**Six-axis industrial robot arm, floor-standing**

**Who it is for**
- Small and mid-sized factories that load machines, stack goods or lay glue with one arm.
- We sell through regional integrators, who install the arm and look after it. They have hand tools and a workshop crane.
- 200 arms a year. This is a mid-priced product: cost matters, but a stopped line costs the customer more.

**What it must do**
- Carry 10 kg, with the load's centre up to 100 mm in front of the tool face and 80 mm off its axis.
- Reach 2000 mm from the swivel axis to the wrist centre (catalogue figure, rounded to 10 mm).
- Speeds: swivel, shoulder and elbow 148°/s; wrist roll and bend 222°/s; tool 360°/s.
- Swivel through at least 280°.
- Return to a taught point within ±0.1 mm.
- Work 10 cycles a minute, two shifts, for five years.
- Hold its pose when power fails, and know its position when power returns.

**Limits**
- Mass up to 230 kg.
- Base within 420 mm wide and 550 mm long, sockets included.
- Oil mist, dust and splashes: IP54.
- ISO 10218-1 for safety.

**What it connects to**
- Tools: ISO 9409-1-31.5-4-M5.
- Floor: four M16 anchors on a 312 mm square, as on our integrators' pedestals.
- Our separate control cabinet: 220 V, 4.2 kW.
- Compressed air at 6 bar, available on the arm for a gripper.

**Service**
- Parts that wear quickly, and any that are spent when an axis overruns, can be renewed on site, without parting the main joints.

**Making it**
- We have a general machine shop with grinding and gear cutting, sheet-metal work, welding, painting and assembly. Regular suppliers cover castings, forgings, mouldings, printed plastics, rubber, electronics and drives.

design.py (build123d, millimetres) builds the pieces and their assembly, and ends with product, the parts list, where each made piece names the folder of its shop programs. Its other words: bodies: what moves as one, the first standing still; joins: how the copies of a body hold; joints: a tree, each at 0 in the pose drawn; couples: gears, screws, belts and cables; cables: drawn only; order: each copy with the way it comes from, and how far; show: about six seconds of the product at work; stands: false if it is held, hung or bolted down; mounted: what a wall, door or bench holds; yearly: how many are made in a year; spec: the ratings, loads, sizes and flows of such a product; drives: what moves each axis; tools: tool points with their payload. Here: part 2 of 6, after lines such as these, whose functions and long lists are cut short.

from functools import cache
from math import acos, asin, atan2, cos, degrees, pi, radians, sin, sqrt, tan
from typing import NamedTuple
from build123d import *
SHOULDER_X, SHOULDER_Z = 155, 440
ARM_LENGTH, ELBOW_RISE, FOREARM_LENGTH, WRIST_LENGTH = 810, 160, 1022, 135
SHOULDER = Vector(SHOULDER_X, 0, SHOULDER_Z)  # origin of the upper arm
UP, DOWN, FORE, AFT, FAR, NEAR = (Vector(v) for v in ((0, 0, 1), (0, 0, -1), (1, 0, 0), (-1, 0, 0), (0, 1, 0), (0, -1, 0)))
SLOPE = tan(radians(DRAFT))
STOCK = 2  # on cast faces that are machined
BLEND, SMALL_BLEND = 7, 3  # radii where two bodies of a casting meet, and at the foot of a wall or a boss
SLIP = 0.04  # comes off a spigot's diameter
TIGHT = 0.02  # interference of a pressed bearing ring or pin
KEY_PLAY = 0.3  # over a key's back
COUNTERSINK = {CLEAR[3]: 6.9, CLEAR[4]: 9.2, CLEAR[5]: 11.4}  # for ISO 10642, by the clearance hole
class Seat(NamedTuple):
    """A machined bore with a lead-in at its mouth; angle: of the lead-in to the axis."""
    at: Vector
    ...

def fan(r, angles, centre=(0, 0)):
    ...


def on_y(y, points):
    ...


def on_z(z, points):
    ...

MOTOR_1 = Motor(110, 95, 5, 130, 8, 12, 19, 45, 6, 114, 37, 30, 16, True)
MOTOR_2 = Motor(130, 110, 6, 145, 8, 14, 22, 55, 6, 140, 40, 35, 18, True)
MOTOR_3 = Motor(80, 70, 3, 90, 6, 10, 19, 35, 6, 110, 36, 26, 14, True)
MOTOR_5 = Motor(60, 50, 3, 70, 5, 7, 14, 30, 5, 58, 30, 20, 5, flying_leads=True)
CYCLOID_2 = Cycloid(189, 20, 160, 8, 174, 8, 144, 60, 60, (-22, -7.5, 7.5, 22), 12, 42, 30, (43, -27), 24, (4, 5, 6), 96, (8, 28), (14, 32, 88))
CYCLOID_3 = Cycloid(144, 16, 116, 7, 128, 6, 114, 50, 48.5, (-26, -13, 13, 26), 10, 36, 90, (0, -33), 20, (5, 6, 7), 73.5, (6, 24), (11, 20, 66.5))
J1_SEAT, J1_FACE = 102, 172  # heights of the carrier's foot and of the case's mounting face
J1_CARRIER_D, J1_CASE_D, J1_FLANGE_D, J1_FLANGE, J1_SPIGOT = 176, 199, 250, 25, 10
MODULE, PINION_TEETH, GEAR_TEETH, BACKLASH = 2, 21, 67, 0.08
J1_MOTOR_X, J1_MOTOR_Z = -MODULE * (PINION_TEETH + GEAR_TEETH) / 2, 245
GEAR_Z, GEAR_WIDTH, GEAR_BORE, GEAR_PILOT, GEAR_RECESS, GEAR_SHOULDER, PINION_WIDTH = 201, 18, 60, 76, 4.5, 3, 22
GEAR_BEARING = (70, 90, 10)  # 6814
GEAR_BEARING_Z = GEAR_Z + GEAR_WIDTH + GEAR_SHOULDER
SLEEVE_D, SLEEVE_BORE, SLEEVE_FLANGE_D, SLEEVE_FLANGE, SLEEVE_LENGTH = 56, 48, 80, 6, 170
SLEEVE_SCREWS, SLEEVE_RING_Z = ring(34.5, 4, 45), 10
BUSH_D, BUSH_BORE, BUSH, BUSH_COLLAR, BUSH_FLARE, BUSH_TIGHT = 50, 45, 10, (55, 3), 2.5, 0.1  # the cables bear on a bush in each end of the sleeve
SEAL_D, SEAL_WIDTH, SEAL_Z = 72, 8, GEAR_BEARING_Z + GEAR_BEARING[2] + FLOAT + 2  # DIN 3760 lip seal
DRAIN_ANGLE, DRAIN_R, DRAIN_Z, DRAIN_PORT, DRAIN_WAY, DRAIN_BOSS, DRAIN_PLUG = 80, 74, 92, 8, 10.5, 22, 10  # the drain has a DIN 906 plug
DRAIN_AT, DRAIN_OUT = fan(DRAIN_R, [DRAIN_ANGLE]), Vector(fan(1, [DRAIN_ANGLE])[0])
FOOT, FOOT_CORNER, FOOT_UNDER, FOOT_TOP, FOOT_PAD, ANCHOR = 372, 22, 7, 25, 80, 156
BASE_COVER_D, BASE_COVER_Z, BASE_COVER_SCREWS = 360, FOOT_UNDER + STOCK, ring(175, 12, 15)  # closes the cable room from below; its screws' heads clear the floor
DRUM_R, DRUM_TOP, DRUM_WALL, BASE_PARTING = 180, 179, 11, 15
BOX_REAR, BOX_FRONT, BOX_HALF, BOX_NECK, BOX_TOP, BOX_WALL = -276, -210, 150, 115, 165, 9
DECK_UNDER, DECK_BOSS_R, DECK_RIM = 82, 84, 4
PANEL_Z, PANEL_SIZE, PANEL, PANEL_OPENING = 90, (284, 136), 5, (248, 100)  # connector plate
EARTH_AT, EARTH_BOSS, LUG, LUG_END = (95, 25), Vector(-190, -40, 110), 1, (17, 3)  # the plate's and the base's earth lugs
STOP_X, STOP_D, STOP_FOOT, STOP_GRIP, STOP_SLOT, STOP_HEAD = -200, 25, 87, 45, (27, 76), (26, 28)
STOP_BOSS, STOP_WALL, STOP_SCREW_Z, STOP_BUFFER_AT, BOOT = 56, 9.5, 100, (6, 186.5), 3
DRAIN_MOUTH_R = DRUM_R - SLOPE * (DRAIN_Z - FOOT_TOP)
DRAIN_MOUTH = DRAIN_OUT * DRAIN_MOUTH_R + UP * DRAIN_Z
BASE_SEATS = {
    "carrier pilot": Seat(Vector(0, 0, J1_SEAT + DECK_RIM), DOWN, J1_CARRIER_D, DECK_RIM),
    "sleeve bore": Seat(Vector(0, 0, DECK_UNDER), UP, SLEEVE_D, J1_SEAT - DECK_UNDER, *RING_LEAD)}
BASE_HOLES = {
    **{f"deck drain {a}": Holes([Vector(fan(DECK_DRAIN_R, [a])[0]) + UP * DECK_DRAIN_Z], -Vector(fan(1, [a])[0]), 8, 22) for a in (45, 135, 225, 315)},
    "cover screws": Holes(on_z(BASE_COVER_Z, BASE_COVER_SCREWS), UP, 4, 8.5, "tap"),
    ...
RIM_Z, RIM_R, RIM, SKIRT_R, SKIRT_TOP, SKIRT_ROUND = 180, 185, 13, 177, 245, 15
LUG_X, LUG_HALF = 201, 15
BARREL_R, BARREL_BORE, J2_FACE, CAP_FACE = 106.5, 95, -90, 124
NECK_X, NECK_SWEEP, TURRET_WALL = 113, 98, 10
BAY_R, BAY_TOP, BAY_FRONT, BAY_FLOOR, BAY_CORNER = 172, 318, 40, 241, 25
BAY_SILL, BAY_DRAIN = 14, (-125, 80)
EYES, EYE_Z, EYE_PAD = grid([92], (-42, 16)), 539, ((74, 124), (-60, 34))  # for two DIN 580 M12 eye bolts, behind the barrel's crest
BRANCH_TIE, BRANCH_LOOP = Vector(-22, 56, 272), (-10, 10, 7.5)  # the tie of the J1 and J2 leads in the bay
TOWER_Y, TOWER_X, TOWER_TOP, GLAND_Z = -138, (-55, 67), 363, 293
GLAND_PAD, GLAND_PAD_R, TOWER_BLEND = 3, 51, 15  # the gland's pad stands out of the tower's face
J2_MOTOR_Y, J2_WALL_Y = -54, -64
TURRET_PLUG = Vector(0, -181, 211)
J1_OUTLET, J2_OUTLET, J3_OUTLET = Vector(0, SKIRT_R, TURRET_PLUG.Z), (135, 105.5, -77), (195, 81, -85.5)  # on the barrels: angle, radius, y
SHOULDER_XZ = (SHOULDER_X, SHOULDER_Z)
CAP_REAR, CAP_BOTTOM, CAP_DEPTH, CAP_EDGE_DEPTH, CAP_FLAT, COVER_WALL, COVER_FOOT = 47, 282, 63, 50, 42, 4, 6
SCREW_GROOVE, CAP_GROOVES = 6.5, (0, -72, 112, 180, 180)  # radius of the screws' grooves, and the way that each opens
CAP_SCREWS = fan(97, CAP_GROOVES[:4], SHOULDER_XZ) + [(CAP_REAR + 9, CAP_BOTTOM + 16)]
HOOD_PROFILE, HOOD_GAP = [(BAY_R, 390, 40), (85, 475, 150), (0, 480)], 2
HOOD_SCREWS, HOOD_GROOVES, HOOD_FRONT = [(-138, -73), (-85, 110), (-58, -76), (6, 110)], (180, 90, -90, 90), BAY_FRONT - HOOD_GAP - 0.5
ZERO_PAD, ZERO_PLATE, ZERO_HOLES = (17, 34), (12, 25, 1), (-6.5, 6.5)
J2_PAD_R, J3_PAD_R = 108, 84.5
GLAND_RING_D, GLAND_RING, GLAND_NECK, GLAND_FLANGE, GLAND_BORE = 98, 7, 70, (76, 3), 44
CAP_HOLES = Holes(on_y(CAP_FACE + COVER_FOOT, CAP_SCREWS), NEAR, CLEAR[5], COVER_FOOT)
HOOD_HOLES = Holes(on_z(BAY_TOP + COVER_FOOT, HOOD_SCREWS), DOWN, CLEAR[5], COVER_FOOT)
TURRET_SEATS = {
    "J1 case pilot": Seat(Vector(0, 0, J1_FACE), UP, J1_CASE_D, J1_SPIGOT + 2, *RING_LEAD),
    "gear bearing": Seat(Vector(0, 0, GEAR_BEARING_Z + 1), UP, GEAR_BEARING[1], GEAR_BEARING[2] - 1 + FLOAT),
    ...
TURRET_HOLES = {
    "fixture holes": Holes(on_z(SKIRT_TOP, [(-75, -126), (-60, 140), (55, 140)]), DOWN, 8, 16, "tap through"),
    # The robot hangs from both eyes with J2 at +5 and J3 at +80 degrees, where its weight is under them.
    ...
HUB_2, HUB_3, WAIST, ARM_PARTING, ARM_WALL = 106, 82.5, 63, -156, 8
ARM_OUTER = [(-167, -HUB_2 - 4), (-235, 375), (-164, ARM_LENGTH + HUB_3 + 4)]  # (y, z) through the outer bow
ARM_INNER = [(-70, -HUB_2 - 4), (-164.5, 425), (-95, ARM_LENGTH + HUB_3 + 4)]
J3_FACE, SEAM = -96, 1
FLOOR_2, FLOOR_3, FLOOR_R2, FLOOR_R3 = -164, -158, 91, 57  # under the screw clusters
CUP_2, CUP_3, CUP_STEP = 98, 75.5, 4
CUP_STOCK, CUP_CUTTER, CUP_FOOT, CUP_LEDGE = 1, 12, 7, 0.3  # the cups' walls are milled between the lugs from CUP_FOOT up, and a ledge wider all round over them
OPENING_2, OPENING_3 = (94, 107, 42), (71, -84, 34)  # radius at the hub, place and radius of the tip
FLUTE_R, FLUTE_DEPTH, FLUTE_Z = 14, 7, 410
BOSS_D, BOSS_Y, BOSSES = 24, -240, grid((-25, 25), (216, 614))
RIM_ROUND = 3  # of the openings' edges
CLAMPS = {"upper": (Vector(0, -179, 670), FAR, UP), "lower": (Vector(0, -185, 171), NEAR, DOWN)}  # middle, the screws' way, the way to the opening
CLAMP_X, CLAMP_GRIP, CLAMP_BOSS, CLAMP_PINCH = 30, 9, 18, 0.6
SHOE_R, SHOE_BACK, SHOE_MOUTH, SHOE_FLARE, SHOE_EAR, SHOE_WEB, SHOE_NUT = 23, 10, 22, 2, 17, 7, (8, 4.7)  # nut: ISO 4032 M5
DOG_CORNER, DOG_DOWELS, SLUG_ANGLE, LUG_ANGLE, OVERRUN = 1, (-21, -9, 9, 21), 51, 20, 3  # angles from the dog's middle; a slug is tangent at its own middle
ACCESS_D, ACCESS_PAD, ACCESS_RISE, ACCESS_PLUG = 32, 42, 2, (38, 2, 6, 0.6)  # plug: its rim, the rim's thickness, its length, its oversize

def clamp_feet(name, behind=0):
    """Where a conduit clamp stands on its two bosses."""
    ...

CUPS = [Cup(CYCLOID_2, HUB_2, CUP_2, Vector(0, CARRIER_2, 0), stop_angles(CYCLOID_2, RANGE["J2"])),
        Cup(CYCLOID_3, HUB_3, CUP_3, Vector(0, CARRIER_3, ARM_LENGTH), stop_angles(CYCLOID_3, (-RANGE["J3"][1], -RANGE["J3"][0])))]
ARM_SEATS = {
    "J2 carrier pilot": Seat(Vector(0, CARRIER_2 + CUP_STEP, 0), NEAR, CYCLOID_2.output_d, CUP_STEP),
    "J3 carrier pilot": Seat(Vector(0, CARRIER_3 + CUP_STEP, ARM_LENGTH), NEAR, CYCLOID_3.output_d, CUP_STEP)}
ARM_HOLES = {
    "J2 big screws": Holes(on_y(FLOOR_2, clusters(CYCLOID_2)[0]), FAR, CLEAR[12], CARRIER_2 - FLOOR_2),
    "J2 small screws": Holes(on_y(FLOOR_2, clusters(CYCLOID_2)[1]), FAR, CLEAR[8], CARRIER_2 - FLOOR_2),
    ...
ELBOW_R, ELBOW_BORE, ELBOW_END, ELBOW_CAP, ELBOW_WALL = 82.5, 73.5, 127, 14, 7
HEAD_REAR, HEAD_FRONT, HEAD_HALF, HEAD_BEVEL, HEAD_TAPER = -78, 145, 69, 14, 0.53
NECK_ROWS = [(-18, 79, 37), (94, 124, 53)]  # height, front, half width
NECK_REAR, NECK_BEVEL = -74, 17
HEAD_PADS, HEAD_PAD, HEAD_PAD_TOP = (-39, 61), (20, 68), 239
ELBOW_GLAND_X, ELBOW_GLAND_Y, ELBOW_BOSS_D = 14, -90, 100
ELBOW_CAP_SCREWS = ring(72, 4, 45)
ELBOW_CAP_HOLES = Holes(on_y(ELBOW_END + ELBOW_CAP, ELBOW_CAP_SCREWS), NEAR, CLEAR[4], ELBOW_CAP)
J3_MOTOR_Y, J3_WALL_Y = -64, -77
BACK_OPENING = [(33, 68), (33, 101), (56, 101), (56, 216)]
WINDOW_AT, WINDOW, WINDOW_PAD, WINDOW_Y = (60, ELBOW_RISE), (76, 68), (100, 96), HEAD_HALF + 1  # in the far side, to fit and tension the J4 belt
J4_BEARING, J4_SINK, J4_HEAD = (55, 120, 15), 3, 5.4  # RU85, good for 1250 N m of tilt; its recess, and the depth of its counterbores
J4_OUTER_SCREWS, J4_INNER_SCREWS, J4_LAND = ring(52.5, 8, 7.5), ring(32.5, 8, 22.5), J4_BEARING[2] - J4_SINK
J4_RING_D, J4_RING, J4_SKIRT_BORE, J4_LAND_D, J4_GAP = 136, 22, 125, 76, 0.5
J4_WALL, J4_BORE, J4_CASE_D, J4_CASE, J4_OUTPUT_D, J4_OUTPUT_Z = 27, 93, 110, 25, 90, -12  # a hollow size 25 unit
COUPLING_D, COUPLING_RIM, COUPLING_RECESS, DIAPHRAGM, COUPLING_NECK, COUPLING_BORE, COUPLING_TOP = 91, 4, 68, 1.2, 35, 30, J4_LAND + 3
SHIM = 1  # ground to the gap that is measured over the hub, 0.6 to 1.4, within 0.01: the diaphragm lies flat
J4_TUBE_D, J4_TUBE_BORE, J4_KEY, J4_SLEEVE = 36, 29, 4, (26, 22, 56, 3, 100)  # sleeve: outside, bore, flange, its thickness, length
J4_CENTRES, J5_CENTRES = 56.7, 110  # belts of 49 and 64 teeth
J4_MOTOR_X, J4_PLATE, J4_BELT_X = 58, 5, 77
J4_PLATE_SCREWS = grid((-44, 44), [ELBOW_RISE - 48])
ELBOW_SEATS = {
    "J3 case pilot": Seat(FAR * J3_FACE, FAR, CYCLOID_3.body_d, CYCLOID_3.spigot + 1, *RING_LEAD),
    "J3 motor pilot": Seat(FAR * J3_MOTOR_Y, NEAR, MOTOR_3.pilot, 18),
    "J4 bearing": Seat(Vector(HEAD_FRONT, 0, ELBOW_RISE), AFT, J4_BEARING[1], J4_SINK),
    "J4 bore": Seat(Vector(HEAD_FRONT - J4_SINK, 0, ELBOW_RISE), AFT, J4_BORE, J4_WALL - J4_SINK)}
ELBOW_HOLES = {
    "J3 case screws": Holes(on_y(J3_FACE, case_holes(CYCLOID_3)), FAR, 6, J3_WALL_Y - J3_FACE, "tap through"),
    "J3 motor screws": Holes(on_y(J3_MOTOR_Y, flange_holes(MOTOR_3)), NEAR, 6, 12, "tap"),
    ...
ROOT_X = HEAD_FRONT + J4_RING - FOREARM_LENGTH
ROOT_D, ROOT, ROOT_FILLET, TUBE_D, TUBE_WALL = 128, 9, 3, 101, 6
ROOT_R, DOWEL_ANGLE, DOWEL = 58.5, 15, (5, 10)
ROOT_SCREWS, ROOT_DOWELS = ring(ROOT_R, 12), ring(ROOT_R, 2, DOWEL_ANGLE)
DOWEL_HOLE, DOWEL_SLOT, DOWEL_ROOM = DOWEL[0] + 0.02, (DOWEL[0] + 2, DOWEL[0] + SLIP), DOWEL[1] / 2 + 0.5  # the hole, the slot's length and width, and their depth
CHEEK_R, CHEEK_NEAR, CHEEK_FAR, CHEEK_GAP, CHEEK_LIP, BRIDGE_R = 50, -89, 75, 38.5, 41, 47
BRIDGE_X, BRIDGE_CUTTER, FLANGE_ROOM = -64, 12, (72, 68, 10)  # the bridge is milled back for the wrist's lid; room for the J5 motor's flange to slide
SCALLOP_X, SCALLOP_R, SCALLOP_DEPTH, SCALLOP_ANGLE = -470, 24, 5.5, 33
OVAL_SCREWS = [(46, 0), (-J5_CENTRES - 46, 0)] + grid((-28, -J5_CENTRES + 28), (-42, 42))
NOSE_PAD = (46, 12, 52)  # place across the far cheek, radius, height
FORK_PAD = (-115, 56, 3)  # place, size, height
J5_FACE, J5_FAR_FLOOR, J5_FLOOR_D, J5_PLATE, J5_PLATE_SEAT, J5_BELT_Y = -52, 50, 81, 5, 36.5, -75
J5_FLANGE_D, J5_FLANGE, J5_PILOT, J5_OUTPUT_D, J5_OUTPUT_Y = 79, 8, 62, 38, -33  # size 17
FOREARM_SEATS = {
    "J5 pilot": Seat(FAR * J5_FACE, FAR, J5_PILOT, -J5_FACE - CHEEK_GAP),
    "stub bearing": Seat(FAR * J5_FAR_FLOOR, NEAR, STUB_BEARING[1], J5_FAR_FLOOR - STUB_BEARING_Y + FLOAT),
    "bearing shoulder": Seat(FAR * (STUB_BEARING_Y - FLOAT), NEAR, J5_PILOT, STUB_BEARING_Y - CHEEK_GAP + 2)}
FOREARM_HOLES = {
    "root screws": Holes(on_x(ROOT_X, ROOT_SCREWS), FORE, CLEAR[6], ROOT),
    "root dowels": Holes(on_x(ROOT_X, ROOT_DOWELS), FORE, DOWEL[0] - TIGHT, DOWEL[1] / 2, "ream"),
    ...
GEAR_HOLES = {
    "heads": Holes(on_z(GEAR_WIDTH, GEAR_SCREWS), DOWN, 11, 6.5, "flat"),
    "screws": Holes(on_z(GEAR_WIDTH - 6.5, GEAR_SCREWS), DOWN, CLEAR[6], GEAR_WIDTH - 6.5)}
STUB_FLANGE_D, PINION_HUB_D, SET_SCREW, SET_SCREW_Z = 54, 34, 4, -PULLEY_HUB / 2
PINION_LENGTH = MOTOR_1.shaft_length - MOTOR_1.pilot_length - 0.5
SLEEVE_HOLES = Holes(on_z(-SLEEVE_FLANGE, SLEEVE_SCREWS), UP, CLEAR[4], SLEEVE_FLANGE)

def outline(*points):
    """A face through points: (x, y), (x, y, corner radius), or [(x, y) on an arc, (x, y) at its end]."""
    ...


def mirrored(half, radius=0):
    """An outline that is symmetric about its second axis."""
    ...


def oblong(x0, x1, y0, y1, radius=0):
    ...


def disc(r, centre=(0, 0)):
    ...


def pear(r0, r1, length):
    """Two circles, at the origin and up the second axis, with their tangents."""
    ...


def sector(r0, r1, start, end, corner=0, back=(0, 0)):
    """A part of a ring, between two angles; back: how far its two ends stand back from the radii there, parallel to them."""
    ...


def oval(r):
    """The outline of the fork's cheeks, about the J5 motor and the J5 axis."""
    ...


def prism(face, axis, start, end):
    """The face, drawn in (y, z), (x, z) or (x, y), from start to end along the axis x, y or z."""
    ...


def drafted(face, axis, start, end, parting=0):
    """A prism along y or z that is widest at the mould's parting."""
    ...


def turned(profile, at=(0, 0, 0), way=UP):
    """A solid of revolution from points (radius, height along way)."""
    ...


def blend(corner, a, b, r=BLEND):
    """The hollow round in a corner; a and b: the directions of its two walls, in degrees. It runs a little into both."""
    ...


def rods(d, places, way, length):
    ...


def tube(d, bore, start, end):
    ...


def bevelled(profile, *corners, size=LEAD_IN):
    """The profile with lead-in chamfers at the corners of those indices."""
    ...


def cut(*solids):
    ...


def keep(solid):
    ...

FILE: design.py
def drill(*patterns):
    """Cuts hole patterns. A blind tapped hole is drilled two pitches deeper than its thread."""
    tools = []
    for holes in patterns:
        r, rise = holes.d / 2, 0.5
        profile = [(0, -rise), (r, -rise), (r, holes.depth), (0, holes.depth)]
        if holes.kind == "tap":
            profile[3:] = [(holes.core / 2, holes.depth), (holes.core / 2, holes.depth + 2 * holes.lead), (0, holes.depth + 2 * holes.lead)]
        tool = turned(profile)
        tools += [Plane(p, z_dir=holes.way) * tool for p in holes.at]
    cut(*tools)


def drill_countersunk(holes):
    r = COUNTERSINK[holes.d] / 2
    drill(holes)
    cut(*[turned([(0, 0), (r, 0), (0, r)], p, holes.way) for p in holes.at])


def bore(*seats):
    for s in seats:
        r = s.d / 2
        cut(turned([(0, 0), (r + s.lead, 0), (r, s.lead / tan(radians(s.angle))), (r, s.depth), (0, s.depth)], s.at, s.way))


def keyway(d, key, start, end):
    """Room for a DIN 6885 key in a hub on a shaft of diameter d, along z."""
    return prism(oblong(0, key_top(d, key) + KEY_PLAY, -key / 2, key / 2), "z", start, end)


def key_top(d, key):
    return d / 2 + {3: 1.2, 4: 1.6, 5: 2, 6: 2.5}[key]


def gear_outline(teeth):
    """Involute teeth of 20 degrees, the first on +x."""
    pitch, angle = MODULE * teeth / 2, radians(20)
    base, tip, root = pitch * cos(angle), pitch + MODULE, pitch - 1.25 * MODULE
    involute = lambda a: tan(a) - a
    half = lambda r: degrees((pi * MODULE - BACKLASH * 2) / 4 / pitch + involute(angle) - involute(acos(min(base / r, 1))))
    low = max(base, root)
    point = lambda r, a: fan(r, [a])[0]
    points = []
    for k in range(teeth):
        middle, radii = 360 * k / teeth, (low, low + (tip - low) * 0.2, low + (tip - low) * 0.4, low + (tip - low) * 0.7, tip)
        rising, falling = ([point(r, middle + side * half(r)) for r in radii] for side in (-1, 1))
        foot = [[point(root, middle + side * half(low))] if low > root else [] for side in (-1, 1)]
        points += foot[0] + [rising[0], rising[1:3], rising[3:5], falling[4], falling[3:1:-1], falling[1::-1]] + foot[1]
    return outline(*points)


def zero_pad(radius, face, way, centre):
    """The pad of a zero plate on a barrel's front, beside the seam."""
    y0, y1 = sorted((face, face + way * ZERO_PAD[0]))
    far_end = y1 if way > 0 else y0
    corners = [(face, -ZERO_PAD[1] / 2), (far_end, -ZERO_PAD[1] / 2, 3), (far_end, ZERO_PAD[1] / 2, 3), (face, ZERO_PAD[1] / 2)]
    return prism(outline(*corners), "x", radius - 8, radius).translate(centre)


# ================================================================ base
@cache
def base_skin():
    """The outside as cast; the rear face and the rim carry their stock."""
    with BuildPart() as part:
        rear = BOX_REAR - 2 * STOCK - 1
        add(drafted(mirrored_x([(-120, BOX_NECK), (BOX_FRONT, BOX_NECK, 5), (BOX_FRONT, BOX_HALF, 8), (rear, BOX_HALF)]), "z", BASE_PARTING, BOX_TOP, BASE_PARTING))
        fillet(part.faces().sort_by(Axis.Z)[-1].edges().filter_by(lambda e: rear + 4 < e.center().X < -130), 4)
        plan = mirrored_x([(FOOT / 2, FOOT / 2, FOOT_CORNER), (-FOOT / 2, FOOT / 2, FOOT_CORNER)])
        foot = drafted(plan, "z", 0, FOOT_TOP, BASE_PARTING)
        foot = foot.fillet(3, foot.faces().sort_by(Axis.Z)[-1].edges())
        span = FOOT / 2 - FOOT_PAD
        add(foot.cut(prism(oblong(-span, span, -FOOT, FOOT), "z", -1, FOOT_UNDER), prism(oblong(-FOOT, FOOT, -span, span), "z", -1, FOOT_UNDER)))
        add(prism(oblong(BOX_FRONT - 8, -FOOT / 2 + 8, 2 - BOX_HALF, BOX_HALF - 2), "z", BASE_PARTING, FOOT_TOP))
        top = DRUM_TOP + STOCK
        add(turned([(0, FOOT_TOP - 1), (DRUM_R + 2.5, FOOT_TOP - 1), (DRUM_R + 2.5, FOOT_TOP), [(DRUM_R + 0.7, FOOT_TOP + 0.8), (DRUM_R, FOOT_TOP + 2.5)], (DRUM_R - SLOPE * (top - FOOT_TOP), top), (0, top)]))
        height, meet = BOX_TOP - 4 - BASE_PARTING, degrees(asin(BOX_NECK / DRUM_R))
        low, high = (Vector(-sqrt((DRUM_R - SLOPE * (rise + BASE_PARTING - FOOT_TOP)) ** 2 - (BOX_NECK - SLOPE * rise) ** 2), BOX_NECK - SLOPE * rise, BASE_PARTING + rise) for rise in (0, height))
        wedge = Solid.extrude(blend((0, 0), 180, 89 - meet).translate(low), high - low)
        side = BOX_NECK - SLOPE * (FOOT_TOP - BASE_PARTING)
        skirting = prism(blend((side, FOOT_TOP), 0, 88, SMALL_BLEND), "x", BOX_FRONT - 2, -130)
        add([wedge, wedge.mirror(Plane.XZ), skirting, skirting.mirror(Plane.XZ)])
    return part.part


def stop_slot(wall=0):
    """The room that the stop pin bends in."""
    return centred([size + 2 * wall for size in STOP_SLOT], 10.5 + wall).translate((STOP_X, 0))


def mirrored_x(half):
    """An outline that is symmetric about its first axis."""
    return outline(*half, *[(p[0], -p[1], *p[2:]) for p in half[::-1]])


@cache
def base_room():
    # The hollow of the base: over and under the deck, and the rear box
    inner, under, over = DRUM_R - DRUM_WALL, DECK_UNDER - STOCK, J1_SEAT + STOCK
    pilot, hole = J1_CARRIER_D / 2, SLEEVE_D / 2 - STOCK
    with BuildPart() as part:
        add(turned([(0, -10), (inner, -10), (inner, under + 6, 8), (DECK_BOSS_R + 6, under + 6), (DECK_BOSS_R, under), (hole, under), (hole, over), (pilot - STOCK, over),
                    (pilot - STOCK, over + DECK_RIM), (pilot + 10, over + DECK_RIM), (pilot + 18, J1_SEAT - 2), (inner - 1, J1_SEAT - 2, 8), (inner - 3, DRUM_TOP + 20), (0, DRUM_TOP + 20)]))
        rib = prism(outline((DECK_BOSS_R + 4, under + 8), (DECK_BOSS_R + 10, under - 6), (inner + 2, FOOT_TOP), (inner + 2, under + 8)), "y", -5, 5)
        cut(*[rib.rotate(Axis.Z, a) for a in (0, 60, 120, 240, 300)])
        low, high, half = BASE_PARTING + BOX_WALL, BOX_TOP - BOX_WALL, BOX_NECK - BOX_WALL - 2
        rear = prism(oblong(BOX_REAR + 16, BOX_FRONT - BOX_WALL - 2, -BOX_HALF + BOX_WALL + 2, BOX_HALF - BOX_WALL - 2, 6), "z", low, high)
        neck = prism(oblong(-half, half, low, high, 6), "x", BOX_FRONT - 20, -130).cut(*rods(2 * DRUM_R - 2, [(0, 0, under - 6)], UP, 100))
        mouth = prism(oblong(-PANEL_OPENING[0] / 2, PANEL_OPENING[0] / 2, PANEL_Z - PANEL_OPENING[1] / 2, PANEL_Z + PANEL_OPENING[1] / 2, 8), "x", BOX_REAR - 30, BOX_REAR + 20)
        add([rear, neck, mouth])
        cut(prism(stop_slot(STOP_WALL), "z", STOP_FOOT + STOP_GRIP - STOP_WALL, BOX_TOP))
        cut(prism(centred((STOP_BOSS, STOP_BOSS), 18).translate((STOP_X, 0)), "z", STOP_FOOT - 11, BOX_TOP))
        cut(*rods(16, [EARTH_BOSS], FORE, 20), *rods(14, BASE_HOLES["tie screw"].at, UP, 28), *rods(DRAIN_BOSS, [DRAIN_MOUTH], -DRAIN_OUT, DRAIN_MOUTH_R - DECK_BOSS_R))
    return part.part


def make_base():
    with BuildPart() as part:
        add(base_skin())
        cut(base_room())
        cut(*rods(2 * DRUM_R + 4, [(0, 0, DRUM_TOP)], UP, 10), *rods(2 * DECK_BOSS_R + 12, [(0, 0, DECK_UNDER)], DOWN, STOCK + 1))
        cut(*rods(J1_CARRIER_D + 40, [(0, 0, J1_SEAT + DECK_RIM)], UP, 10))
        cut(*rods(BASE_COVER_D + 2, [(0, 0, -1)], UP, BASE_COVER_Z + 1))  # the cover's seat
        cut(prism(oblong(BOX_REAR - 10, BOX_REAR, -FOOT, FOOT), "z", 0, DRUM_TOP), prism(stop_slot(), "z", STOP_FOOT + STOP_GRIP, DRUM_TOP))
        bore(*BASE_SEATS.values())
        last = ("anchors", "grease port", "grease drain")
        drill(*[h for name, h in BASE_HOLES.items() if name not in last])
        drill(*[BASE_HOLES[name] for name in last])
    return part.part


# ================================================================ turret
def neck_curve(inset):
    """The hollow sweep from the turret's front up to the barrel: its foot, middle and end."""
    rise = sqrt((NECK_SWEEP + BARREL_R) ** 2 - (NECK_X + NECK_SWEEP - SHOULDER_X) ** 2)
    centre = (NECK_X + NECK_SWEEP, SHOULDER_Z - rise)
    end = degrees(atan2(rise, SHOULDER_X - centre[0]))
    return fan(NECK_SWEEP + inset, (180, (180 + end) / 2, end), centre)


def turret_outline(inset=0, floor=SKIRT_TOP - 12, bay=BAY_TOP + 2 * STOCK):
    foot, middle, end = neck_curve(inset)
    crest, back = fan(BARREL_R - inset, (0, 130), SHOULDER_XZ)
    wall = BAY_FRONT + inset
    return outline((-SKIRT_R, floor), (foot[0], floor), foot, [middle, end], [crest, back], (wall, back[1] - (back[0] - wall) * tan(radians(40)), 12), (wall, bay), (-SKIRT_R, bay))

@cache
def turret_skin():
    with BuildPart() as part:
        add(drafted(turret_outline(), "y", J2_FACE, CAP_FACE))
        cut(prism(oblong(-SKIRT_R - 5, 0, -SKIRT_R, SKIRT_R), "z", 200, 400).cut(*rods(2 * BAY_R, [(0, 0, 190)], UP, 220)))
        skirt = turned([(0, RIM_Z - STOCK), (RIM_R, RIM_Z - STOCK), (RIM_R, RIM_Z + RIM - 1, 2), (SKIRT_R, RIM_Z + RIM + 1), (SKIRT_R, SKIRT_TOP + 1, SKIRT_ROUND + 3), (0, SKIRT_TOP + 1)])
        add(skirt & prism(mirrored([(200, 100), (200, SKIRT_TOP - 200 * SLOPE), (0, SKIRT_TOP)]), "x", -200, 200))
        tower = outline((TOWER_X[0], SKIRT_TOP - 16), (TOWER_X[1], SKIRT_TOP - 16), (TOWER_X[1], TOWER_TOP, 10), (TOWER_X[0], TOWER_TOP, 48))
        add(drafted(tower, "y", TOWER_Y + GLAND_PAD, J2_FACE, J2_FACE))
        pad = outline((GLAND_PAD_R, SKIRT_TOP - 10), (GLAND_PAD_R, GLAND_Z), [(0, GLAND_Z + GLAND_PAD_R), (-GLAND_PAD_R, GLAND_Z)], (-GLAND_PAD_R, SKIRT_TOP - 10))
        add(drafted(pad, "y", TOWER_Y, TOWER_Y + GLAND_PAD + 1, TOWER_Y + GLAND_PAD + 1))
        add(Solid.extrude(blend((TOWER_X[1], J2_FACE), 0, -92, TOWER_BLEND).translate(UP * (SKIRT_TOP - 10)), UP * (BAY_TOP + 20 - SKIRT_TOP)) & drafted(oblong(0, 100, 200, BAY_TOP + 8), "y", TOWER_Y, 0))
        add(prism(outline((RIM_R - 6, -LUG_HALF - 6), (RIM_R + 2, -LUG_HALF), (LUG_X, 1 - LUG_HALF, 3), (LUG_X, LUG_HALF - 1, 3), (RIM_R + 2, LUG_HALF), (RIM_R - 6, LUG_HALF + 6)), "z", RIM_Z - STOCK, RIM_Z + RIM))
        add(turned([(0, 0), (11.5, 0), (13, 12), (0, 12)], TURRET_PLUG, FAR))
        add(drafted(oblong(*EYE_PAD[0], EYE_Z - 32, EYE_Z + STOCK, 4), "y", *EYE_PAD[1]))
        fade = turned([(0, RIM_Z), (SKIRT_R - 11, RIM_Z), (SKIRT_R - 11, SKIRT_TOP - 4), (SKIRT_R - 27, SKIRT_TOP + 15), (0, SKIRT_TOP + 15)])
        add([Solid.extrude(Plane.XZ * blend((NECK_X, SKIRT_TOP), 0, 88), (-SLOPE * abs(y), y, -SLOPE * abs(y))) & fade for y in (J2_FACE, CAP_FACE)])
    return part.part


def turret_pad():
    return zero_pad(J2_PAD_R, J2_FACE, 1, SHOULDER)


@cache
def turret_underside():
    # The ring for the J1 reducer, with its stock
    return tube(J1_FLANGE_D + 20, 2 * 60, J1_FACE - STOCK, RIM_Z)


@cache
def turret_gear_room():
    # The gear chamber and the pocket round it, open downward
    deck, pilot, wall = BAY_FLOOR - 13, J1_CASE_D / 2 - STOCK, J1_FLANGE_D / 2
    boss, seat = GEAR_BEARING_Z + 1, GEAR_BEARING[1] / 2 - STOCK
    with BuildPart() as part:
        add(turned([(0, 150), (pilot, 150), (pilot, J1_FACE + 31, 3), (wall, J1_FACE + 31, 6), (wall, deck, 6), (seat + 16, deck), (seat + 12, boss), (seat, boss),
                    (seat, GEAR_BEARING_Z + GEAR_BEARING[2] - STOCK), (30, GEAR_BEARING_Z + GEAR_BEARING[2] - STOCK), (30, J1_MOTOR_Z + 5), (0, J1_MOTOR_Z + 5)]))
        add(rods(56, [(J1_MOTOR_X, 0, J1_FACE + 16)], UP, J1_MOTOR_Z - J1_FACE - 11))
        add(turned([(wall + 10, 150), (SKIRT_R - TURRET_WALL, 150), (SKIRT_R - TURRET_WALL, deck + 2, 10), (wall + 10, deck + 2, 6)]))
        cut(*rods(22, [TURRET_PLUG], FAR, 52), *rods(20, [J1_OUTLET], NEAR, 48), *rods(20, TURRET_HOLES["J1 motor screws"].at, DOWN, 23))
    return part.part


@cache
def turret_room():
    # The motor bay, the neck, the barrel and the tower, in one
    near, far = J2_FACE + TURRET_WALL, CAP_FACE - TURRET_WALL
    half = MOTOR_2.frame / 2 + 1
    with BuildPart() as part:
        add(prism(turret_outline(TURRET_WALL + 1.5, BAY_FLOOR - 1, BAY_TOP - 10), "y", near, far))
        add(prism(oblong(-SKIRT_R - 20, BAY_FRONT - BAY_SILL, near, far, BAY_SILL), "z", BAY_TOP - 12, BAY_TOP + 25))
        cut(prism(oblong(-SKIRT_R - 5, 0, -SKIRT_R, SKIRT_R), "z", 200, 400).cut(*rods(2 * (BAY_R - TURRET_WALL), [(0, 0, 190)], UP, 220)))
        add(rods(2 * BARREL_BORE - 2, [SHOULDER + FAR * (far - 1)], FAR, 36))
        add(rods(50, [(85, far - 1, 317)], FAR, 36))
        rear, front, low, high = TOWER_X[0] + 11, TOWER_X[1] - 11, BAY_FLOOR - 1, TOWER_TOP - 11
        add(prism(outline((rear, low, 8), (front, low, 8), (front, high, 8), (rear, high, 37)), "y", TOWER_Y + 12, J2_FACE - TURRET_WALL))
        add(prism(oblong(rear, front, low, BAY_TOP - 8, 8), "y", TOWER_Y + 12, near + 1))
        add(rods(GLAND_BORE, [(0, TOWER_Y - 25, GLAND_Z)], FAR, 40))
        cut(*rods(2 * BARREL_R - 9, [SHOULDER + FAR * J2_FACE], FAR, J2_WALL_Y - J2_FACE))
        cut(prism(oblong(-half, half, -half, half, 26), "y", near, J2_MOTOR_Y + STOCK).translate(SHOULDER))
        add(turned([(0, -25), (CYCLOID_2.body_d / 2 - STOCK, -25), (CYCLOID_2.body_d / 2 - STOCK, 17), (MOTOR_2.pilot / 2 - STOCK, 17), (MOTOR_2.pilot / 2 - STOCK, 45), (0, 45)], SHOULDER + FAR * J2_FACE, FAR))
        half = MOTOR_1.frame / 2 + 1
        cut(prism(oblong(J1_MOTOR_X - half, J1_MOTOR_X + half, -half, half, 12), "z", BAY_FLOOR - 5, J1_MOTOR_Z + STOCK), *rods(SEAL_D + 18, [(0, 0, BAY_FLOOR - 5)], UP, J1_MOTOR_Z - BAY_FLOOR + 5))
        cut(*rods(18, on_z(BAY_TOP + 30, HOOD_SCREWS), DOWN, 50), *rods(17, on_y(CAP_FACE + 40, CAP_SCREWS), NEAR, 60))
        cut(*rods(14, [BRANCH_TIE + UP * STOCK], DOWN, 40))
        cut(*[boss.cut(*rods(2 * BARREL_BORE - 18, [SHOULDER + FAR * near], FAR, far - near)) for boss in rods(28, on_z(EYE_Z, EYES), DOWN, 32)])
    return part.part


def make_turret():
    with BuildPart() as part:
        add([turret_skin(), turret_pad(), turret_underside()])
        cut(turret_gear_room())
        cut(turret_room())
        cut(tube(2 * LUG_X + 10, J1_FLANGE_D + 50, J1_FACE, RIM_Z), *rods(J1_FLANGE_D + 40, [(0, 0, J1_FACE)], DOWN, 10))
        cut(prism(oblong(-SKIRT_R - 30, BAY_FRONT - 0.5, J2_FACE, CAP_FACE + 30, BAY_CORNER), "z", BAY_TOP, BAY_TOP + 10))
        cut(prism(oblong(J1_MOTOR_X - 57, J1_MOTOR_X + 57, -57, 57, 10), "z", J1_MOTOR_Z, J1_MOTOR_Z + STOCK + 1), *rods(2 * BARREL_BORE - 22, [SHOULDER + FAR * J2_MOTOR_Y], FAR, STOCK + 1))
        bore(*TURRET_SEATS.values())
        drill(*[h for name, h in TURRET_HOLES.items() if not name.endswith("way")])
        drill(*[h for name, h in TURRET_HOLES.items() if name.endswith("way")])
    return part.part


def cap_outline(inset=0):
    r = BARREL_R - CAP_FACE * SLOPE - inset
    foot, middle, end = neck_curve(BARREL_R - r)
    sweep, low = NECK_SWEEP + BARREL_R - r, CAP_BOTTOM + inset
    start = (foot[0] + sweep - sqrt(sweep ** 2 - (low - foot[1]) ** 2), low)
    crest, back = fan(r, (0, 180), SHOULDER_XZ)
    return outline((CAP_REAR + inset, low, 14 - inset), (*start, 22 - inset), [middle, end], [crest, back])


def groove_outlines(places, angles, grow):
    return [pear(SCREW_GROOVE + grow, SCREW_GROOVE + grow + 2, 24).rotate(Axis.Z, angle - 90).translate(at) for at, angle in zip(places, angles)]


def screw_grooves(places, angles, axis, floor, top):
    """Open grooves down a cover's wall to its screws; they widen upward with the draft."""
    return [drafted(face, axis, floor, top, top) for face in groove_outlines(places, angles, (top - floor) * SLOPE)]


def cap_body(inset, start):
    edge, depth = CAP_FACE + CAP_EDGE_DEPTH - inset, CAP_FACE + CAP_DEPTH - inset
    side = outline((start, 200), (edge, 200), (edge, SHOULDER_Z - 100, 30), (depth, SHOULDER_Z - CAP_FLAT, 60), (depth, SHOULDER_Z + CAP_FLAT, 60), (edge - 9, SHOULDER_Z + 112), (start, SHOULDER_Z + 112))
    return drafted(cap_outline(inset), "y", start - 1, depth + 5, CAP_FACE) & prism(side, "x", 0, 300)


@cache
def cap_skin():
    """The outside as cast, with stock on the rim."""
    with BuildPart() as part:
        add(cap_body(0, CAP_FACE - STOCK))
        fillet([e for e in part.edges() if e.bounding_box().min.Y > CAP_FACE + 30 and (e.bounding_box().size.Z > 0.1 or e.center().Z < CAP_BOTTOM + 2)], 4)
        cut(*screw_grooves(CAP_SCREWS, CAP_GROOVES, "y", CAP_FACE + COVER_FOOT, CAP_FACE + CAP_DEPTH + 1))
    return part.part


def cap_room():
    # the hollow
    bulges = [prism(face, "y", CAP_FACE - 30, CAP_FACE + CAP_DEPTH) for face in groove_outlines(CAP_SCREWS, CAP_GROOVES, COVER_WALL + 0.5)]
    return cap_body(COVER_WALL, CAP_FACE - 20).cut(*bulges)


def make_shoulder_cap():
    with BuildPart() as part:
        add(cap_skin())
        cut(cap_room(), prism(oblong(0, 300, 200, 600), "y", CAP_FACE - 2 * STOCK, CAP_FACE))
        drill_countersunk(CAP_HOLES)
    return part.part


def hood_plan(inset):
    """Its near front corner follows the bay's milled corner."""
    rear, front, near, far = -BAY_R - 9, HOOD_FRONT - inset, J2_FACE + HOOD_GAP + inset, CAP_FACE - inset
    return outline((rear, near), (front, near, BAY_CORNER - inset), (front, far, 12 - inset), (rear, far))


def hood_body(inset, start):
    (r, z0, r0), (r1, z1, rr), (_, top) = HOOD_PROFILE
    r -= inset
    dome = turned([(0, start), (r - (BAY_TOP - start) * SLOPE, start), (r, BAY_TOP), (r - (z0 - BAY_TOP) * SLOPE, z0 - inset * 0.4, r0 - inset), (r1 - inset * 0.4, z1 - inset, rr - inset), (0, top - inset)])
    return dome & drafted(hood_plan(inset), "z", start - 1, top + 5, BAY_TOP)


@cache
def hood_skin():
    """The outside as cast, with stock on the rim."""
    with BuildPart() as part:
        add(hood_body(0, BAY_TOP - STOCK))
        sides = part.faces().filter_by(lambda f: abs(f.normal_at().Y) > 0.99)
        fillet([e for face in sides for e in face.edges() if e.center().Z > BAY_TOP + 1 and e.center().X < 0], 4)
        cut(*screw_grooves(HOOD_SCREWS, HOOD_GROOVES, "z", BAY_TOP + COVER_FOOT, HOOD_PROFILE[2][1]))
    return part.part


def hood_room():
    # the hollow
    bulges = [prism(face, "z", BAY_TOP - 30, HOOD_PROFILE[2][1]) for face in groove_outlines(HOOD_SCREWS, HOOD_GROOVES, COVER_WALL + 1.5)]
    return hood_body(COVER_WALL, BAY_TOP - 20).cut(*bulges)


def make_motor_hood():
    with BuildPart() as part:
        add(hood_skin())
        cut(hood_room(), prism(centred((400, 400)), "z", BAY_TOP - 2 * STOCK, BAY_TOP))
        drill_countersunk(HOOD_HOLES)
    return part.part


# ================================================================ upper arm
def arm_outline(inset=0):
    """Two hubs, joined by hollow arcs that touch both."""
    reach = lambda r, hub: sqrt((r + hub) ** 2 - (r + WAIST) ** 2)
    low, high = 100, 20000
    for _ in range(50):
        r = (low + high) / 2
        low, high = (r, high) if reach(r, HUB_2) + reach(r, HUB_3) < ARM_LENGTH else (low, r)
    waist_z = reach(r, HUB_2)
    (x0, z0), = fan(HUB_2 - inset, [degrees(atan2(waist_z, r + WAIST))])
    (x1, z1), = fan(HUB_3 - inset, [degrees(atan2(waist_z - ARM_LENGTH, r + WAIST))], (0, ARM_LENGTH))
    return outline([(inset - WAIST, waist_z), (-x0, z0)], [(0, inset - HUB_2), (x0, z0)], [(WAIST - inset, waist_z), (x1, z1)], [(0, ARM_LENGTH + HUB_3 - inset), (-x1, z1)])


def arm_bow(inset=0):
    outer, inner = [(y + inset, z) for y, z in ARM_OUTER], [(y - inset, z) for y, z in ARM_INNER]
    return prism(outline(outer[0], outer[1:], inner[2], inner[1::-1]), "x", -120, 120)


def arm_flute(grow=0):
    return rods(2 * (FLUTE_R + grow), [(0, ARM_OUTER[1][0] - FLUTE_R + FLUTE_DEPTH, FLUTE_Z - 250)], Vector(0, 0.02, 1), 500)[0].translate((0, -5, 0))


@cache
def arm_skin():
    with BuildPart() as part:
        add(drafted(arm_outline(), "y", -245, -90, ARM_PARTING))
        shape = arm_bow()
        for hub, z, face, way in ((HUB_2, 0, J2_FACE - SEAM, -1), (HUB_3, ARM_LENGTH, J3_FACE - SEAM, 1)):
            rise = face - ARM_PARTING
            barrel = turned([(0, 5), (hub - 0.4, 5), (hub - 0.4 - SLOPE * (rise - 5), rise), (0, rise)], (0, ARM_PARTING, z), FAR)
            end = oblong(-125, 125, *sorted((z - way * 5, z + way * (hub + 8))))
            shape = shape.fuse(barrel, prism(end, "y", ARM_PARTING + 5, face)).cut(prism(end, "y", face, 0))
        keep(shape)
        fillet(max(part.faces().filter_by(lambda f: f.normal_at().Y < -0.9), key=lambda f: f.area).edges(), 7)
        cut(arm_flute())
        add([turned([(0, 0), (BOSS_D / 2, 0, 1.5), (BOSS_D / 2 + 1.5, 24), (0, 24)], p, FAR) for p in on_y(BOSS_Y, BOSSES)])
        fillet([e for e in part.edges().filter_by(GeomType.BSPLINE) if all(min((Vector(p.X, p.Z) - at).length for at in BOSSES) < BOSS_D / 2 + 2 for p in (e @ 0, e @ 0.5))], SMALL_BLEND)
    return part.part


def arm_pads():
    return [zero_pad(J2_PAD_R, J2_FACE - SEAM, -1, (0, 0, 0)), zero_pad(J3_PAD_R, J3_FACE - SEAM, -1, (0, 0, ARM_LENGTH)), *rods(ACCESS_PAD, ARM_HOLES["access holes"].at, FORE, 8)]


@cache
def arm_room():
    """The conduit's way through the arm, with the two openings."""
    with BuildPart() as part:
        add(prism(arm_outline(ARM_WALL + 1), "y", -245, -90))
        keep(arm_bow(ARM_WALL))
        keep(prism(oblong(-120, 120, 60, ARM_LENGTH - 45), "y", -245, -90))
        cut(arm_flute(ARM_WALL - 1))
        cut(*rods(20, on_y(BOSS_Y, BOSSES), FAR, 20), *[boss for name, (_, way, _) in CLAMPS.items() for boss in rods(CLAMP_BOSS, clamp_feet(name), -way, 24)])
        for (r, tip, tip_r), z, floor, hub in ((OPENING_2, 0, FLOOR_2, HUB_2), (OPENING_3, ARM_LENGTH, FLOOR_3, HUB_3)):
            add(prism(pear(r, tip_r, tip).translate((0, z)), "y", -255, floor - STOCK))
            cut(*rods(2 * hub - 2, [(0, floor - STOCK, z)], FAR, 80))
    return part.part


def on_rim(edge):
    """Whether an edge runs round one of the two openings, in the arm's outer wall."""
    points = [edge.position_at(t) for t in (0.05, 0.5, 0.95)]
    outlines = [pear(r, tip_r, tip).translate((0, z)).outer_wire() for (r, tip, tip_r), z in ((OPENING_2, 0), (OPENING_3, ARM_LENGTH))]
    return edge.geom_type in (GeomType.BSPLINE, GeomType.ELLIPSE) and any(all(wire.distance_to((p.X, p.Z)) < 0.01 for p in points) for wire in outlines)


def cored_arm(outside):
    """The arm as cast, from its outside."""
    r, (middle, _, way) = SHOE_R + STOCK, CLAMPS["upper"]
    with BuildPart() as part:
        add(outside)
        cut(arm_room())
        fillet(part.edges().filter_by(on_rim), RIM_ROUND)
        cut(turned([(0, -SHOE_BACK - 6), (r, -SHOE_BACK - 6, 4), (r, 2 * SHOE_MOUTH), (0, 2 * SHOE_MOUTH)], middle, way))  # room for the upper clamp
        cut(*map(cored_cup, CUPS))
    return part.part


def cored_cup(cup):
    # The room for a reducer, with stock on its floor and wall; two lugs, which pass over the case's screws, meet the slugs squarely
    pilot, r, (low, high), (_, length, lie) = cup.unit.output_d / 2 - STOCK, cup.r - CUP_STOCK, cup.stops, cup.unit.slug
    room = turned([(0, STOCK), (pilot, STOCK), (pilot, CUP_STEP), (r - 0.5, CUP_STEP, 2), (r, 90), (0, 90)], way=FAR)
    span = LUG_ANGLE + degrees(asin(length / 2 / lie))
    lugs = [sector(cup.unit.body_d / 2 + 4, r + 4, *angles, 2, back) for angles, back in (((low - span, low), (0, length / 2)), ((high, high + span), (length / 2, 0)))]
    return room.cut(*[prism(lug, "y", 1, cup.lug_top) for lug in lugs]).translate(cup.floor)


def cup_lane(cup):
    """The start, the middle and the end of the cutter's way along a cup's wall, from lug to lug."""
    r, (low, high) = cup.r - CUP_CUTTER / 2, cup.stops
    past = degrees(asin((cup.unit.slug[1] / 2 - CUP_CUTTER / 2 - 0.5) / r))
    return r, (low - past, (low + high) / 2, high + past)


def milled_cup(cup):
    r, (start, _, end) = cup_lane(cup)
    with BuildPart() as part:
        with BuildSketch(Plane.XZ.offset(-CUP_FOOT)):
            SlotArc(Edge.make_circle(r, start_angle=start, end_angle=end), CUP_CUTTER)
        extrude(amount=cup.lug_top - CUP_FOOT, dir=FAR)
        add(rods(2 * (cup.r + CUP_LEDGE), [FAR * cup.lug_top], FAR, cup.unit.length))
    return part.part.translate(cup.floor)


def make_upper_arm():
    with BuildPart() as part:
        add(cored_arm([arm_skin(), *arm_pads()]))
        cut(*map(milled_cup, CUPS))
        cut(*rods(2 * FLOOR_R2, [(0, FLOOR_2, 0)], NEAR, STOCK + 1), *rods(2 * FLOOR_R3, [(0, FLOOR_3, ARM_LENGTH)], NEAR, STOCK + 1))
        bore(*ARM_SEATS.values())
        drill(*[h for h in ARM_HOLES.values() if h.kind == "flat"])
        drill(*[h for h in ARM_HOLES.values() if h.kind != "flat"])
    return part.part


# ================================================================ elbow
def head_body(inset=0):
    """The box round the J4 drive; its front runs out into a round."""
    half, flat = HEAD_HALF - inset, HEAD_HALF - HEAD_BEVEL - inset * 0.4
    section = mirrored([(0, -half - flat * SLOPE), (flat, -half), (half, -flat), (half, flat), (flat, half), (0, half + flat * SLOPE)]).translate((0, ELBOW_RISE))
    front = J4_RING_D / 2 + 0.5 - inset * 1.1
    cone = turned([(0, -230), (front + 60 * HEAD_TAPER, -230), (front + 60 * HEAD_TAPER, -60), (front, 0), (0, 0)], (HEAD_FRONT, 0, ELBOW_RISE), FORE)
    return prism(section, "x", HEAD_REAR + (inset and 13), HEAD_FRONT - (inset and J4_WALL + STOCK)) & cone


def neck_body(inset=0, rise=0):
    (z0, *low), (z1, *high) = NECK_ROWS
    sections = []
    for z in (z0, z1 + rise):
        front, half = (a + (b - a) * (z - z0) / (z1 - z0) - inset for a, b in zip(low, high))
        rear, bevel = NECK_REAR + (inset and 9), NECK_BEVEL - inset * 0.6
        points = [(rear - half * SLOPE, 0), (rear, -half), (front - bevel, -half), (front, bevel - half), (front + (half - bevel) * SLOPE * 1.2, 0), (front, half - bevel), (front - bevel, half), (rear, half)]
        sections.append(Wire.make_polygon(on_z(z, points)))
    return Solid.make_loft(sections, ruled=True)


def window_pad(top):
    # the belt cover's seat
    return drafted(centred(WINDOW_PAD, 8).translate(WINDOW_AT), "y", HEAD_HALF - 1, top, HEAD_HALF - 1)


@cache
def elbow_skin():
    with BuildPart() as part:
        add(drafted(disc(ELBOW_R), "y", J3_FACE, ELBOW_END))
        add(neck_body())
        fillet([e for e in part.edges() if e.bounding_box().max.Z < ELBOW_R + 1 and 24 < abs(e.center().Y) < 60 and e.bounding_box().size.Y < 20], BLEND)
        add(head_body())
        add(prism(mirrored([(44, 52), (49, 95)]), "x", HEAD_REAR, NECK_REAR + 3))
        r, rise = ELBOW_BOSS_D / 2, -ELBOW_GLAND_Y - HEAD_HALF
        add(turned([(0, -1), (r + 4.5, -1), (r + 4.5, 0), [(r + 1.7, 1.2), (r + 0.5, 4)], (r, rise), (0, rise)], (ELBOW_GLAND_X, -HEAD_HALF, ELBOW_RISE), NEAR))
        for x in HEAD_PADS:
            add(drafted(oblong(x - HEAD_PAD[0] / 2, x + HEAD_PAD[0] / 2, HEAD_PAD_TOP - 14, HEAD_PAD_TOP + 0.5, 2), "y", -HEAD_PAD[1] / 2, HEAD_PAD[1] / 2))
        add(window_pad(WINDOW_Y))
    return part.part


def elbow_pad():
    return zero_pad(J3_PAD_R, J3_FACE, 1, (0, 0, 0))


@cache
def elbow_room():
    # Barrel, neck and box in one hollow
    half = MOTOR_3.frame / 2 + 1
    with BuildPart() as part:
        add([head_body(ELBOW_WALL), neck_body(ELBOW_WALL, 8), *rods(2 * ELBOW_BORE, [FAR * J3_WALL_Y], FAR, ELBOW_END - J3_WALL_Y + 25)])
        add(prism(mirrored(BACK_OPENING, 5), "x", HEAD_REAR - 25, HEAD_REAR + 20))
        add(rods(GLAND_BORE, [(ELBOW_GLAND_X, ELBOW_GLAND_Y - 22, ELBOW_RISE)], FAR, 55))
        add(turned([(0, 0), (32, 0, 4), (38, 20), (0, 20)], (ELBOW_GLAND_X, ELBOW_GLAND_Y + 10, ELBOW_RISE), FAR))
        add(rods(J4_BORE - 2 * STOCK, [(HEAD_FRONT + 25, 0, ELBOW_RISE)], AFT, J4_WALL + 30))
        add(prism(centred(WINDOW, 8).translate(WINDOW_AT), "y", HEAD_HALF - 12, WINDOW_Y + 22))
        cut(prism(oblong(-half, half, -half, half, 10), "y", J3_WALL_Y - 1, J3_MOTOR_Y + STOCK))
        add(turned([(0, -25), (CYCLOID_3.body_d / 2 - STOCK, -25), (CYCLOID_3.body_d / 2 - STOCK, 14), (MOTOR_3.pilot / 2 - STOCK, 14), (MOTOR_3.pilot / 2 - STOCK, 35), (0, 35)], FAR * J3_FACE, FAR))
        cut(*rods(14, on_y(ELBOW_END + 30, ELBOW_CAP_SCREWS), NEAR, 48))
        for y, z in J4_PLATE_SCREWS:
            cut(*rods(15, [(J4_MOTOR_X + J4_PLATE - STOCK, y, z)], FORE, 60))
            cut(prism(oblong(*sorted((y, y * 1.5)), z - 4, z + 4), "x", J4_MOTOR_X + J4_PLATE + 3, HEAD_FRONT))
    return part.part


def make_elbow_housing():
    with BuildPart() as part:
        add([elbow_skin(), elbow_pad()])
        cut(elbow_room())
        cut(*rods(2 * ELBOW_BORE - 26, [FAR * J3_MOTOR_Y], FAR, STOCK + 1), *rods(J4_CASE_D + 4, [(HEAD_FRONT - J4_WALL, 0, ELBOW_RISE)], AFT, STOCK + 1))
        bore(*ELBOW_SEATS.values())
        drill(*[h for h in ELBOW_HOLES.values() if h.kind in ("flat", "drill")])
        drill(*[h for h in ELBOW_HOLES.values() if h.kind not in ("flat", "drill")])
    return part.part


def elbow_cap_skin():
    """The outside as cast, with stock on the rim."""
    r = ELBOW_R - ELBOW_END * SLOPE
    return turned([(0, -STOCK), (r - STOCK * SLOPE, -STOCK), (r, 0), (r - ELBOW_CAP * SLOPE, ELBOW_CAP, 2), (0, ELBOW_CAP)], FAR * ELBOW_END, FAR)


def elbow_cap_room():
    # the hollow
    r, depth = ELBOW_BORE + 1, ELBOW_CAP - COVER_WALL
    room = turned([(0, -20), (r, -20), (r, depth, 3), (0, depth)], FAR * ELBOW_END, FAR)
    return room.cut(*rods(13, on_y(ELBOW_END - 25, ELBOW_CAP_SCREWS), FAR, 50))


def make_elbow_cap():
    with BuildPart() as part:
        add(elbow_cap_skin())
        cut(elbow_cap_room(), *rods(2 * ELBOW_R, [FAR * ELBOW_END], NEAR, 2 * STOCK))
        drill_countersunk(ELBOW_CAP_HOLES)
    return part.part

# ================================================================ forearm
def scallops(grow=0):
    """Four flutes that deepen toward the fork."""
    end = -J5_CENTRES - CHEEK_R + 30
    rate = SCALLOP_DEPTH / (end - SCALLOP_X)
    flute = rods(2 * (SCALLOP_R + grow), [(SCALLOP_X - 40, TUBE_D / 2 + SCALLOP_R + 40 * rate, 0)], Vector(1, -rate, 0), end - SCALLOP_X + 45)[0]
    return [flute.rotate(Axis.X, a) for a in (SCALLOP_ANGLE, -SCALLOP_ANGLE, 180 - SCALLOP_ANGLE, 180 + SCALLOP_ANGLE)]


@cache
def forearm_skin():
    r, end = TUBE_D / 2, -J5_CENTRES - 15
    with BuildPart() as part:
        add(turned([(0, ROOT_X), (ROOT_D / 2, ROOT_X), (ROOT_D / 2, ROOT_X + ROOT), (r, ROOT_X + ROOT, ROOT_FILLET), (r, end - 120), (CHEEK_R - 0.3, end + 15), (0, end + 15)], way=FORE))
        cut(*scallops())
        fork = prism(oval(CHEEK_R), "y", CHEEK_NEAR, CHEEK_FAR)
        wide = CHEEK_GAP + 60 * SLOPE
        gap = prism(mirrored([(wide, -60), (CHEEK_GAP, 0), (wide, 60)]), "x", -J5_CENTRES - 10, 60)
        front = fan(BRIDGE_R, (60, 0, -60), (-J5_CENTRES, 0))
        bridge = outline((-J5_CENTRES - 20, CHEEK_R + 6), (-J5_CENTRES - 3, CHEEK_R + 6), front[0], front[1:], (-J5_CENTRES - 3, -CHEEK_R - 6), (-J5_CENTRES - 20, -CHEEK_R - 6))
        add(fork.cut(gap.cut(prism(bridge, "y", -50, 50))))
        y, size, height = NOSE_PAD
        add(prism(outline((y - 4, -size), (y, -size), [(y + size, 0), (y, size)], (y - 4, size)), "x", CHEEK_R - 5, height))
        x, size, height = FORK_PAD
        add(prism(oblong(x - size / 2, x + 10, -size / 2, size / 2, 8), "z", CHEEK_R - 12, CHEEK_R + height))  # accessory pad
    return part.part


@cache
def forearm_room():
    # The tube's bore, the motor's room across the fork, and the two cheeks
    wall = CHEEK_R - 5.5
    with BuildPart() as part:
        add(rods(TUBE_D - 2 * TUBE_WALL, [(ROOT_X - 40, 0, 0)], FORE, -ROOT_X + 40 - J5_CENTRES - 15))
        cut(*scallops(TUBE_WALL - 1))
        add(prism(disc(CHEEK_LIP + 0.5, (-J5_CENTRES, 0)), "y", J5_FACE - 5, J5_FAR_FLOOR + 5))
        add(prism(centred(FLANGE_ROOM[:2], FLANGE_ROOM[2]).translate((-J5_CENTRES, 0)), "y", J5_FACE - J5_PLATE - 4, J5_FACE + MOTOR_5.flange + 4))
        add(prism(disc(wall, (-J5_CENTRES - 1, 0)), "y", -CHEEK_GAP, CHEEK_FAR - 8).cut(prism(oblong(-J5_CENTRES, 0, -60, 60), "y", -60, 80)))
        for face, floor, way in ((CHEEK_NEAR, J5_FACE, -1), (CHEEK_FAR, J5_FAR_FLOOR, 1)):
            add(prism(oval(wall), "y", floor + way * (STOCK + 1), face - way * 6))
            add(prism(oval(CHEEK_LIP), "y", floor + way * STOCK, face + way * 25))
            cut(*rods(9, on_y(face + way * 30, OVAL_SCREWS), FAR * -way, 44))
        add(rods(J5_PILOT - 2 * STOCK, [FAR * (J5_FACE - 5)], FAR, 30) + rods(J5_PILOT - 2 * STOCK, [FAR * (J5_FAR_FLOOR + 5)], NEAR, 28))
    return part.part


def fork_gap():
    """What the cutter clears between the cheeks, however the casting lies: the wrist turns in it."""
    half, front = CHEEK_GAP - 0.1, CHEEK_R + BRIDGE_CUTTER
    return outline((BRIDGE_X, -half, BRIDGE_CUTTER / 2), (front, -half), (front, half), (BRIDGE_X, half, BRIDGE_CUTTER / 2))


def make_forearm():
    with BuildPart() as part:
        add(forearm_skin())
        cut(forearm_room())
        cut(prism(oblong(-J5_CENTRES, 0, -J5_PLATE_SEAT, J5_PLATE_SEAT), "y", J5_FACE, J5_FACE - STOCK - 0.5))
        cut(*rods(J5_FLOOR_D, [FAR * J5_FACE], NEAR, STOCK + 0.5), *rods(J5_FLOOR_D, [FAR * J5_FAR_FLOOR], FAR, STOCK + 0.5))
        cut(prism(fork_gap(), "z", -CHEEK_R, CHEEK_R))
        bore(*FOREARM_SEATS.values())
        drill(*FOREARM_HOLES.values())
    return part.part


# ================================================================ turned and milled pieces
def make_centre_gear():
    hub, top = (GEAR_BEARING[0] + TIGHT) / 2, GEAR_WIDTH + GEAR_SHOULDER
    with BuildPart() as part:
        extrude(gear_outline(GEAR_TEETH), GEAR_WIDTH)
        add(turned(bevelled([(0, 1), (GEAR_PILOT / 2, 1), (GEAR_PILOT / 2, top), (hub, top), (hub, top + GEAR_BEARING[2]), (0, top + GEAR_BEARING[2])], 4)))
        cut(tube(GEAR_BORE, 0, -1, 50))
        bore(Seat(Vector(), UP, GEAR_PILOT, GEAR_RECESS))
        drill(*GEAR_HOLES.values())
    return part.part


def make_pinion():
    with BuildPart() as part:
        extrude(gear_outline(PINION_TEETH), PINION_WIDTH)
        add(turned(bevelled([(0, 1), (PINION_HUB_D / 2, 1), (PINION_HUB_D / 2, PINION_LENGTH), (0, PINION_LENGTH)], 2)))
        bore(Seat(UP * PINION_LENGTH, DOWN, MOTOR_1.shaft, PINION_LENGTH))
        cut(keyway(MOTOR_1.shaft, MOTOR_1.key, 0, PINION_LENGTH))
    return part.part


def make_j1_sleeve():
    r, inner = (SLEEVE_D - SLIP) / 2, SLEEVE_BORE / 2
    with BuildPart() as part:
        add(turned(bevelled([(inner, -SLEEVE_FLANGE), (SLEEVE_FLANGE_D / 2, -SLEEVE_FLANGE), (SLEEVE_FLANGE_D / 2, 0), (r, 0), (r, SLEEVE_LENGTH), (inner, SLEEVE_LENGTH)], 4, size=1)))
        cut(spigot_groove(SLEEVE_D, SLEEVE_RING_Z))
        bore(Seat(DOWN * SLEEVE_FLANGE, UP, BUSH_D, BUSH), Seat(UP * SLEEVE_LENGTH, DOWN, BUSH_D, BUSH))
        drill(SLEEVE_HOLES)
    return part.part


@cache
def make_sleeve_bush():
    """z = 0 on the sleeve's end."""
    r, inner, (collar_d, collar) = (BUSH_D + BUSH_TIGHT) / 2, BUSH_BORE / 2, BUSH_COLLAR
    with BuildPart() as part:
        add(turned(bevelled([(inner, 0.5 - BUSH), (r, 0.5 - BUSH), (r, 0), (collar_d / 2, 0), (collar_d / 2, collar), (inner, collar)], 0, 1)))
        bore(Seat(UP * collar, DOWN, BUSH_BORE, collar + BUSH, BUSH_FLARE, 30))
    return part.part


def j4_ring_blank():
    """The output ring as turned."""
    r, hole = J4_RING_D / 2, J4_SLEEVE[0] / 2
    with BuildPart() as part:
        add(turned(bevelled([(hole, J4_GAP), (r, J4_GAP), (r, J4_RING), (hole, J4_RING)], 1, 2)))
        bore(Seat(UP * J4_GAP, UP, J4_SKIRT_BORE, J4_LAND - J4_GAP), Seat(UP * J4_LAND, UP, J4_BEARING[0], COUPLING_TOP + SHIM - J4_LAND))
    return part.part


def dowel_slot():
    """The mouth of the slot that clocks the forearm."""
    with BuildSketch(Plane.XY.offset(J4_RING)) as sketch:
        with Locations(ROOT_DOWELS[1]):
            SlotOverall(*DOWEL_SLOT, rotation=DOWEL_ANGLE)
    return sketch.sketch.face()
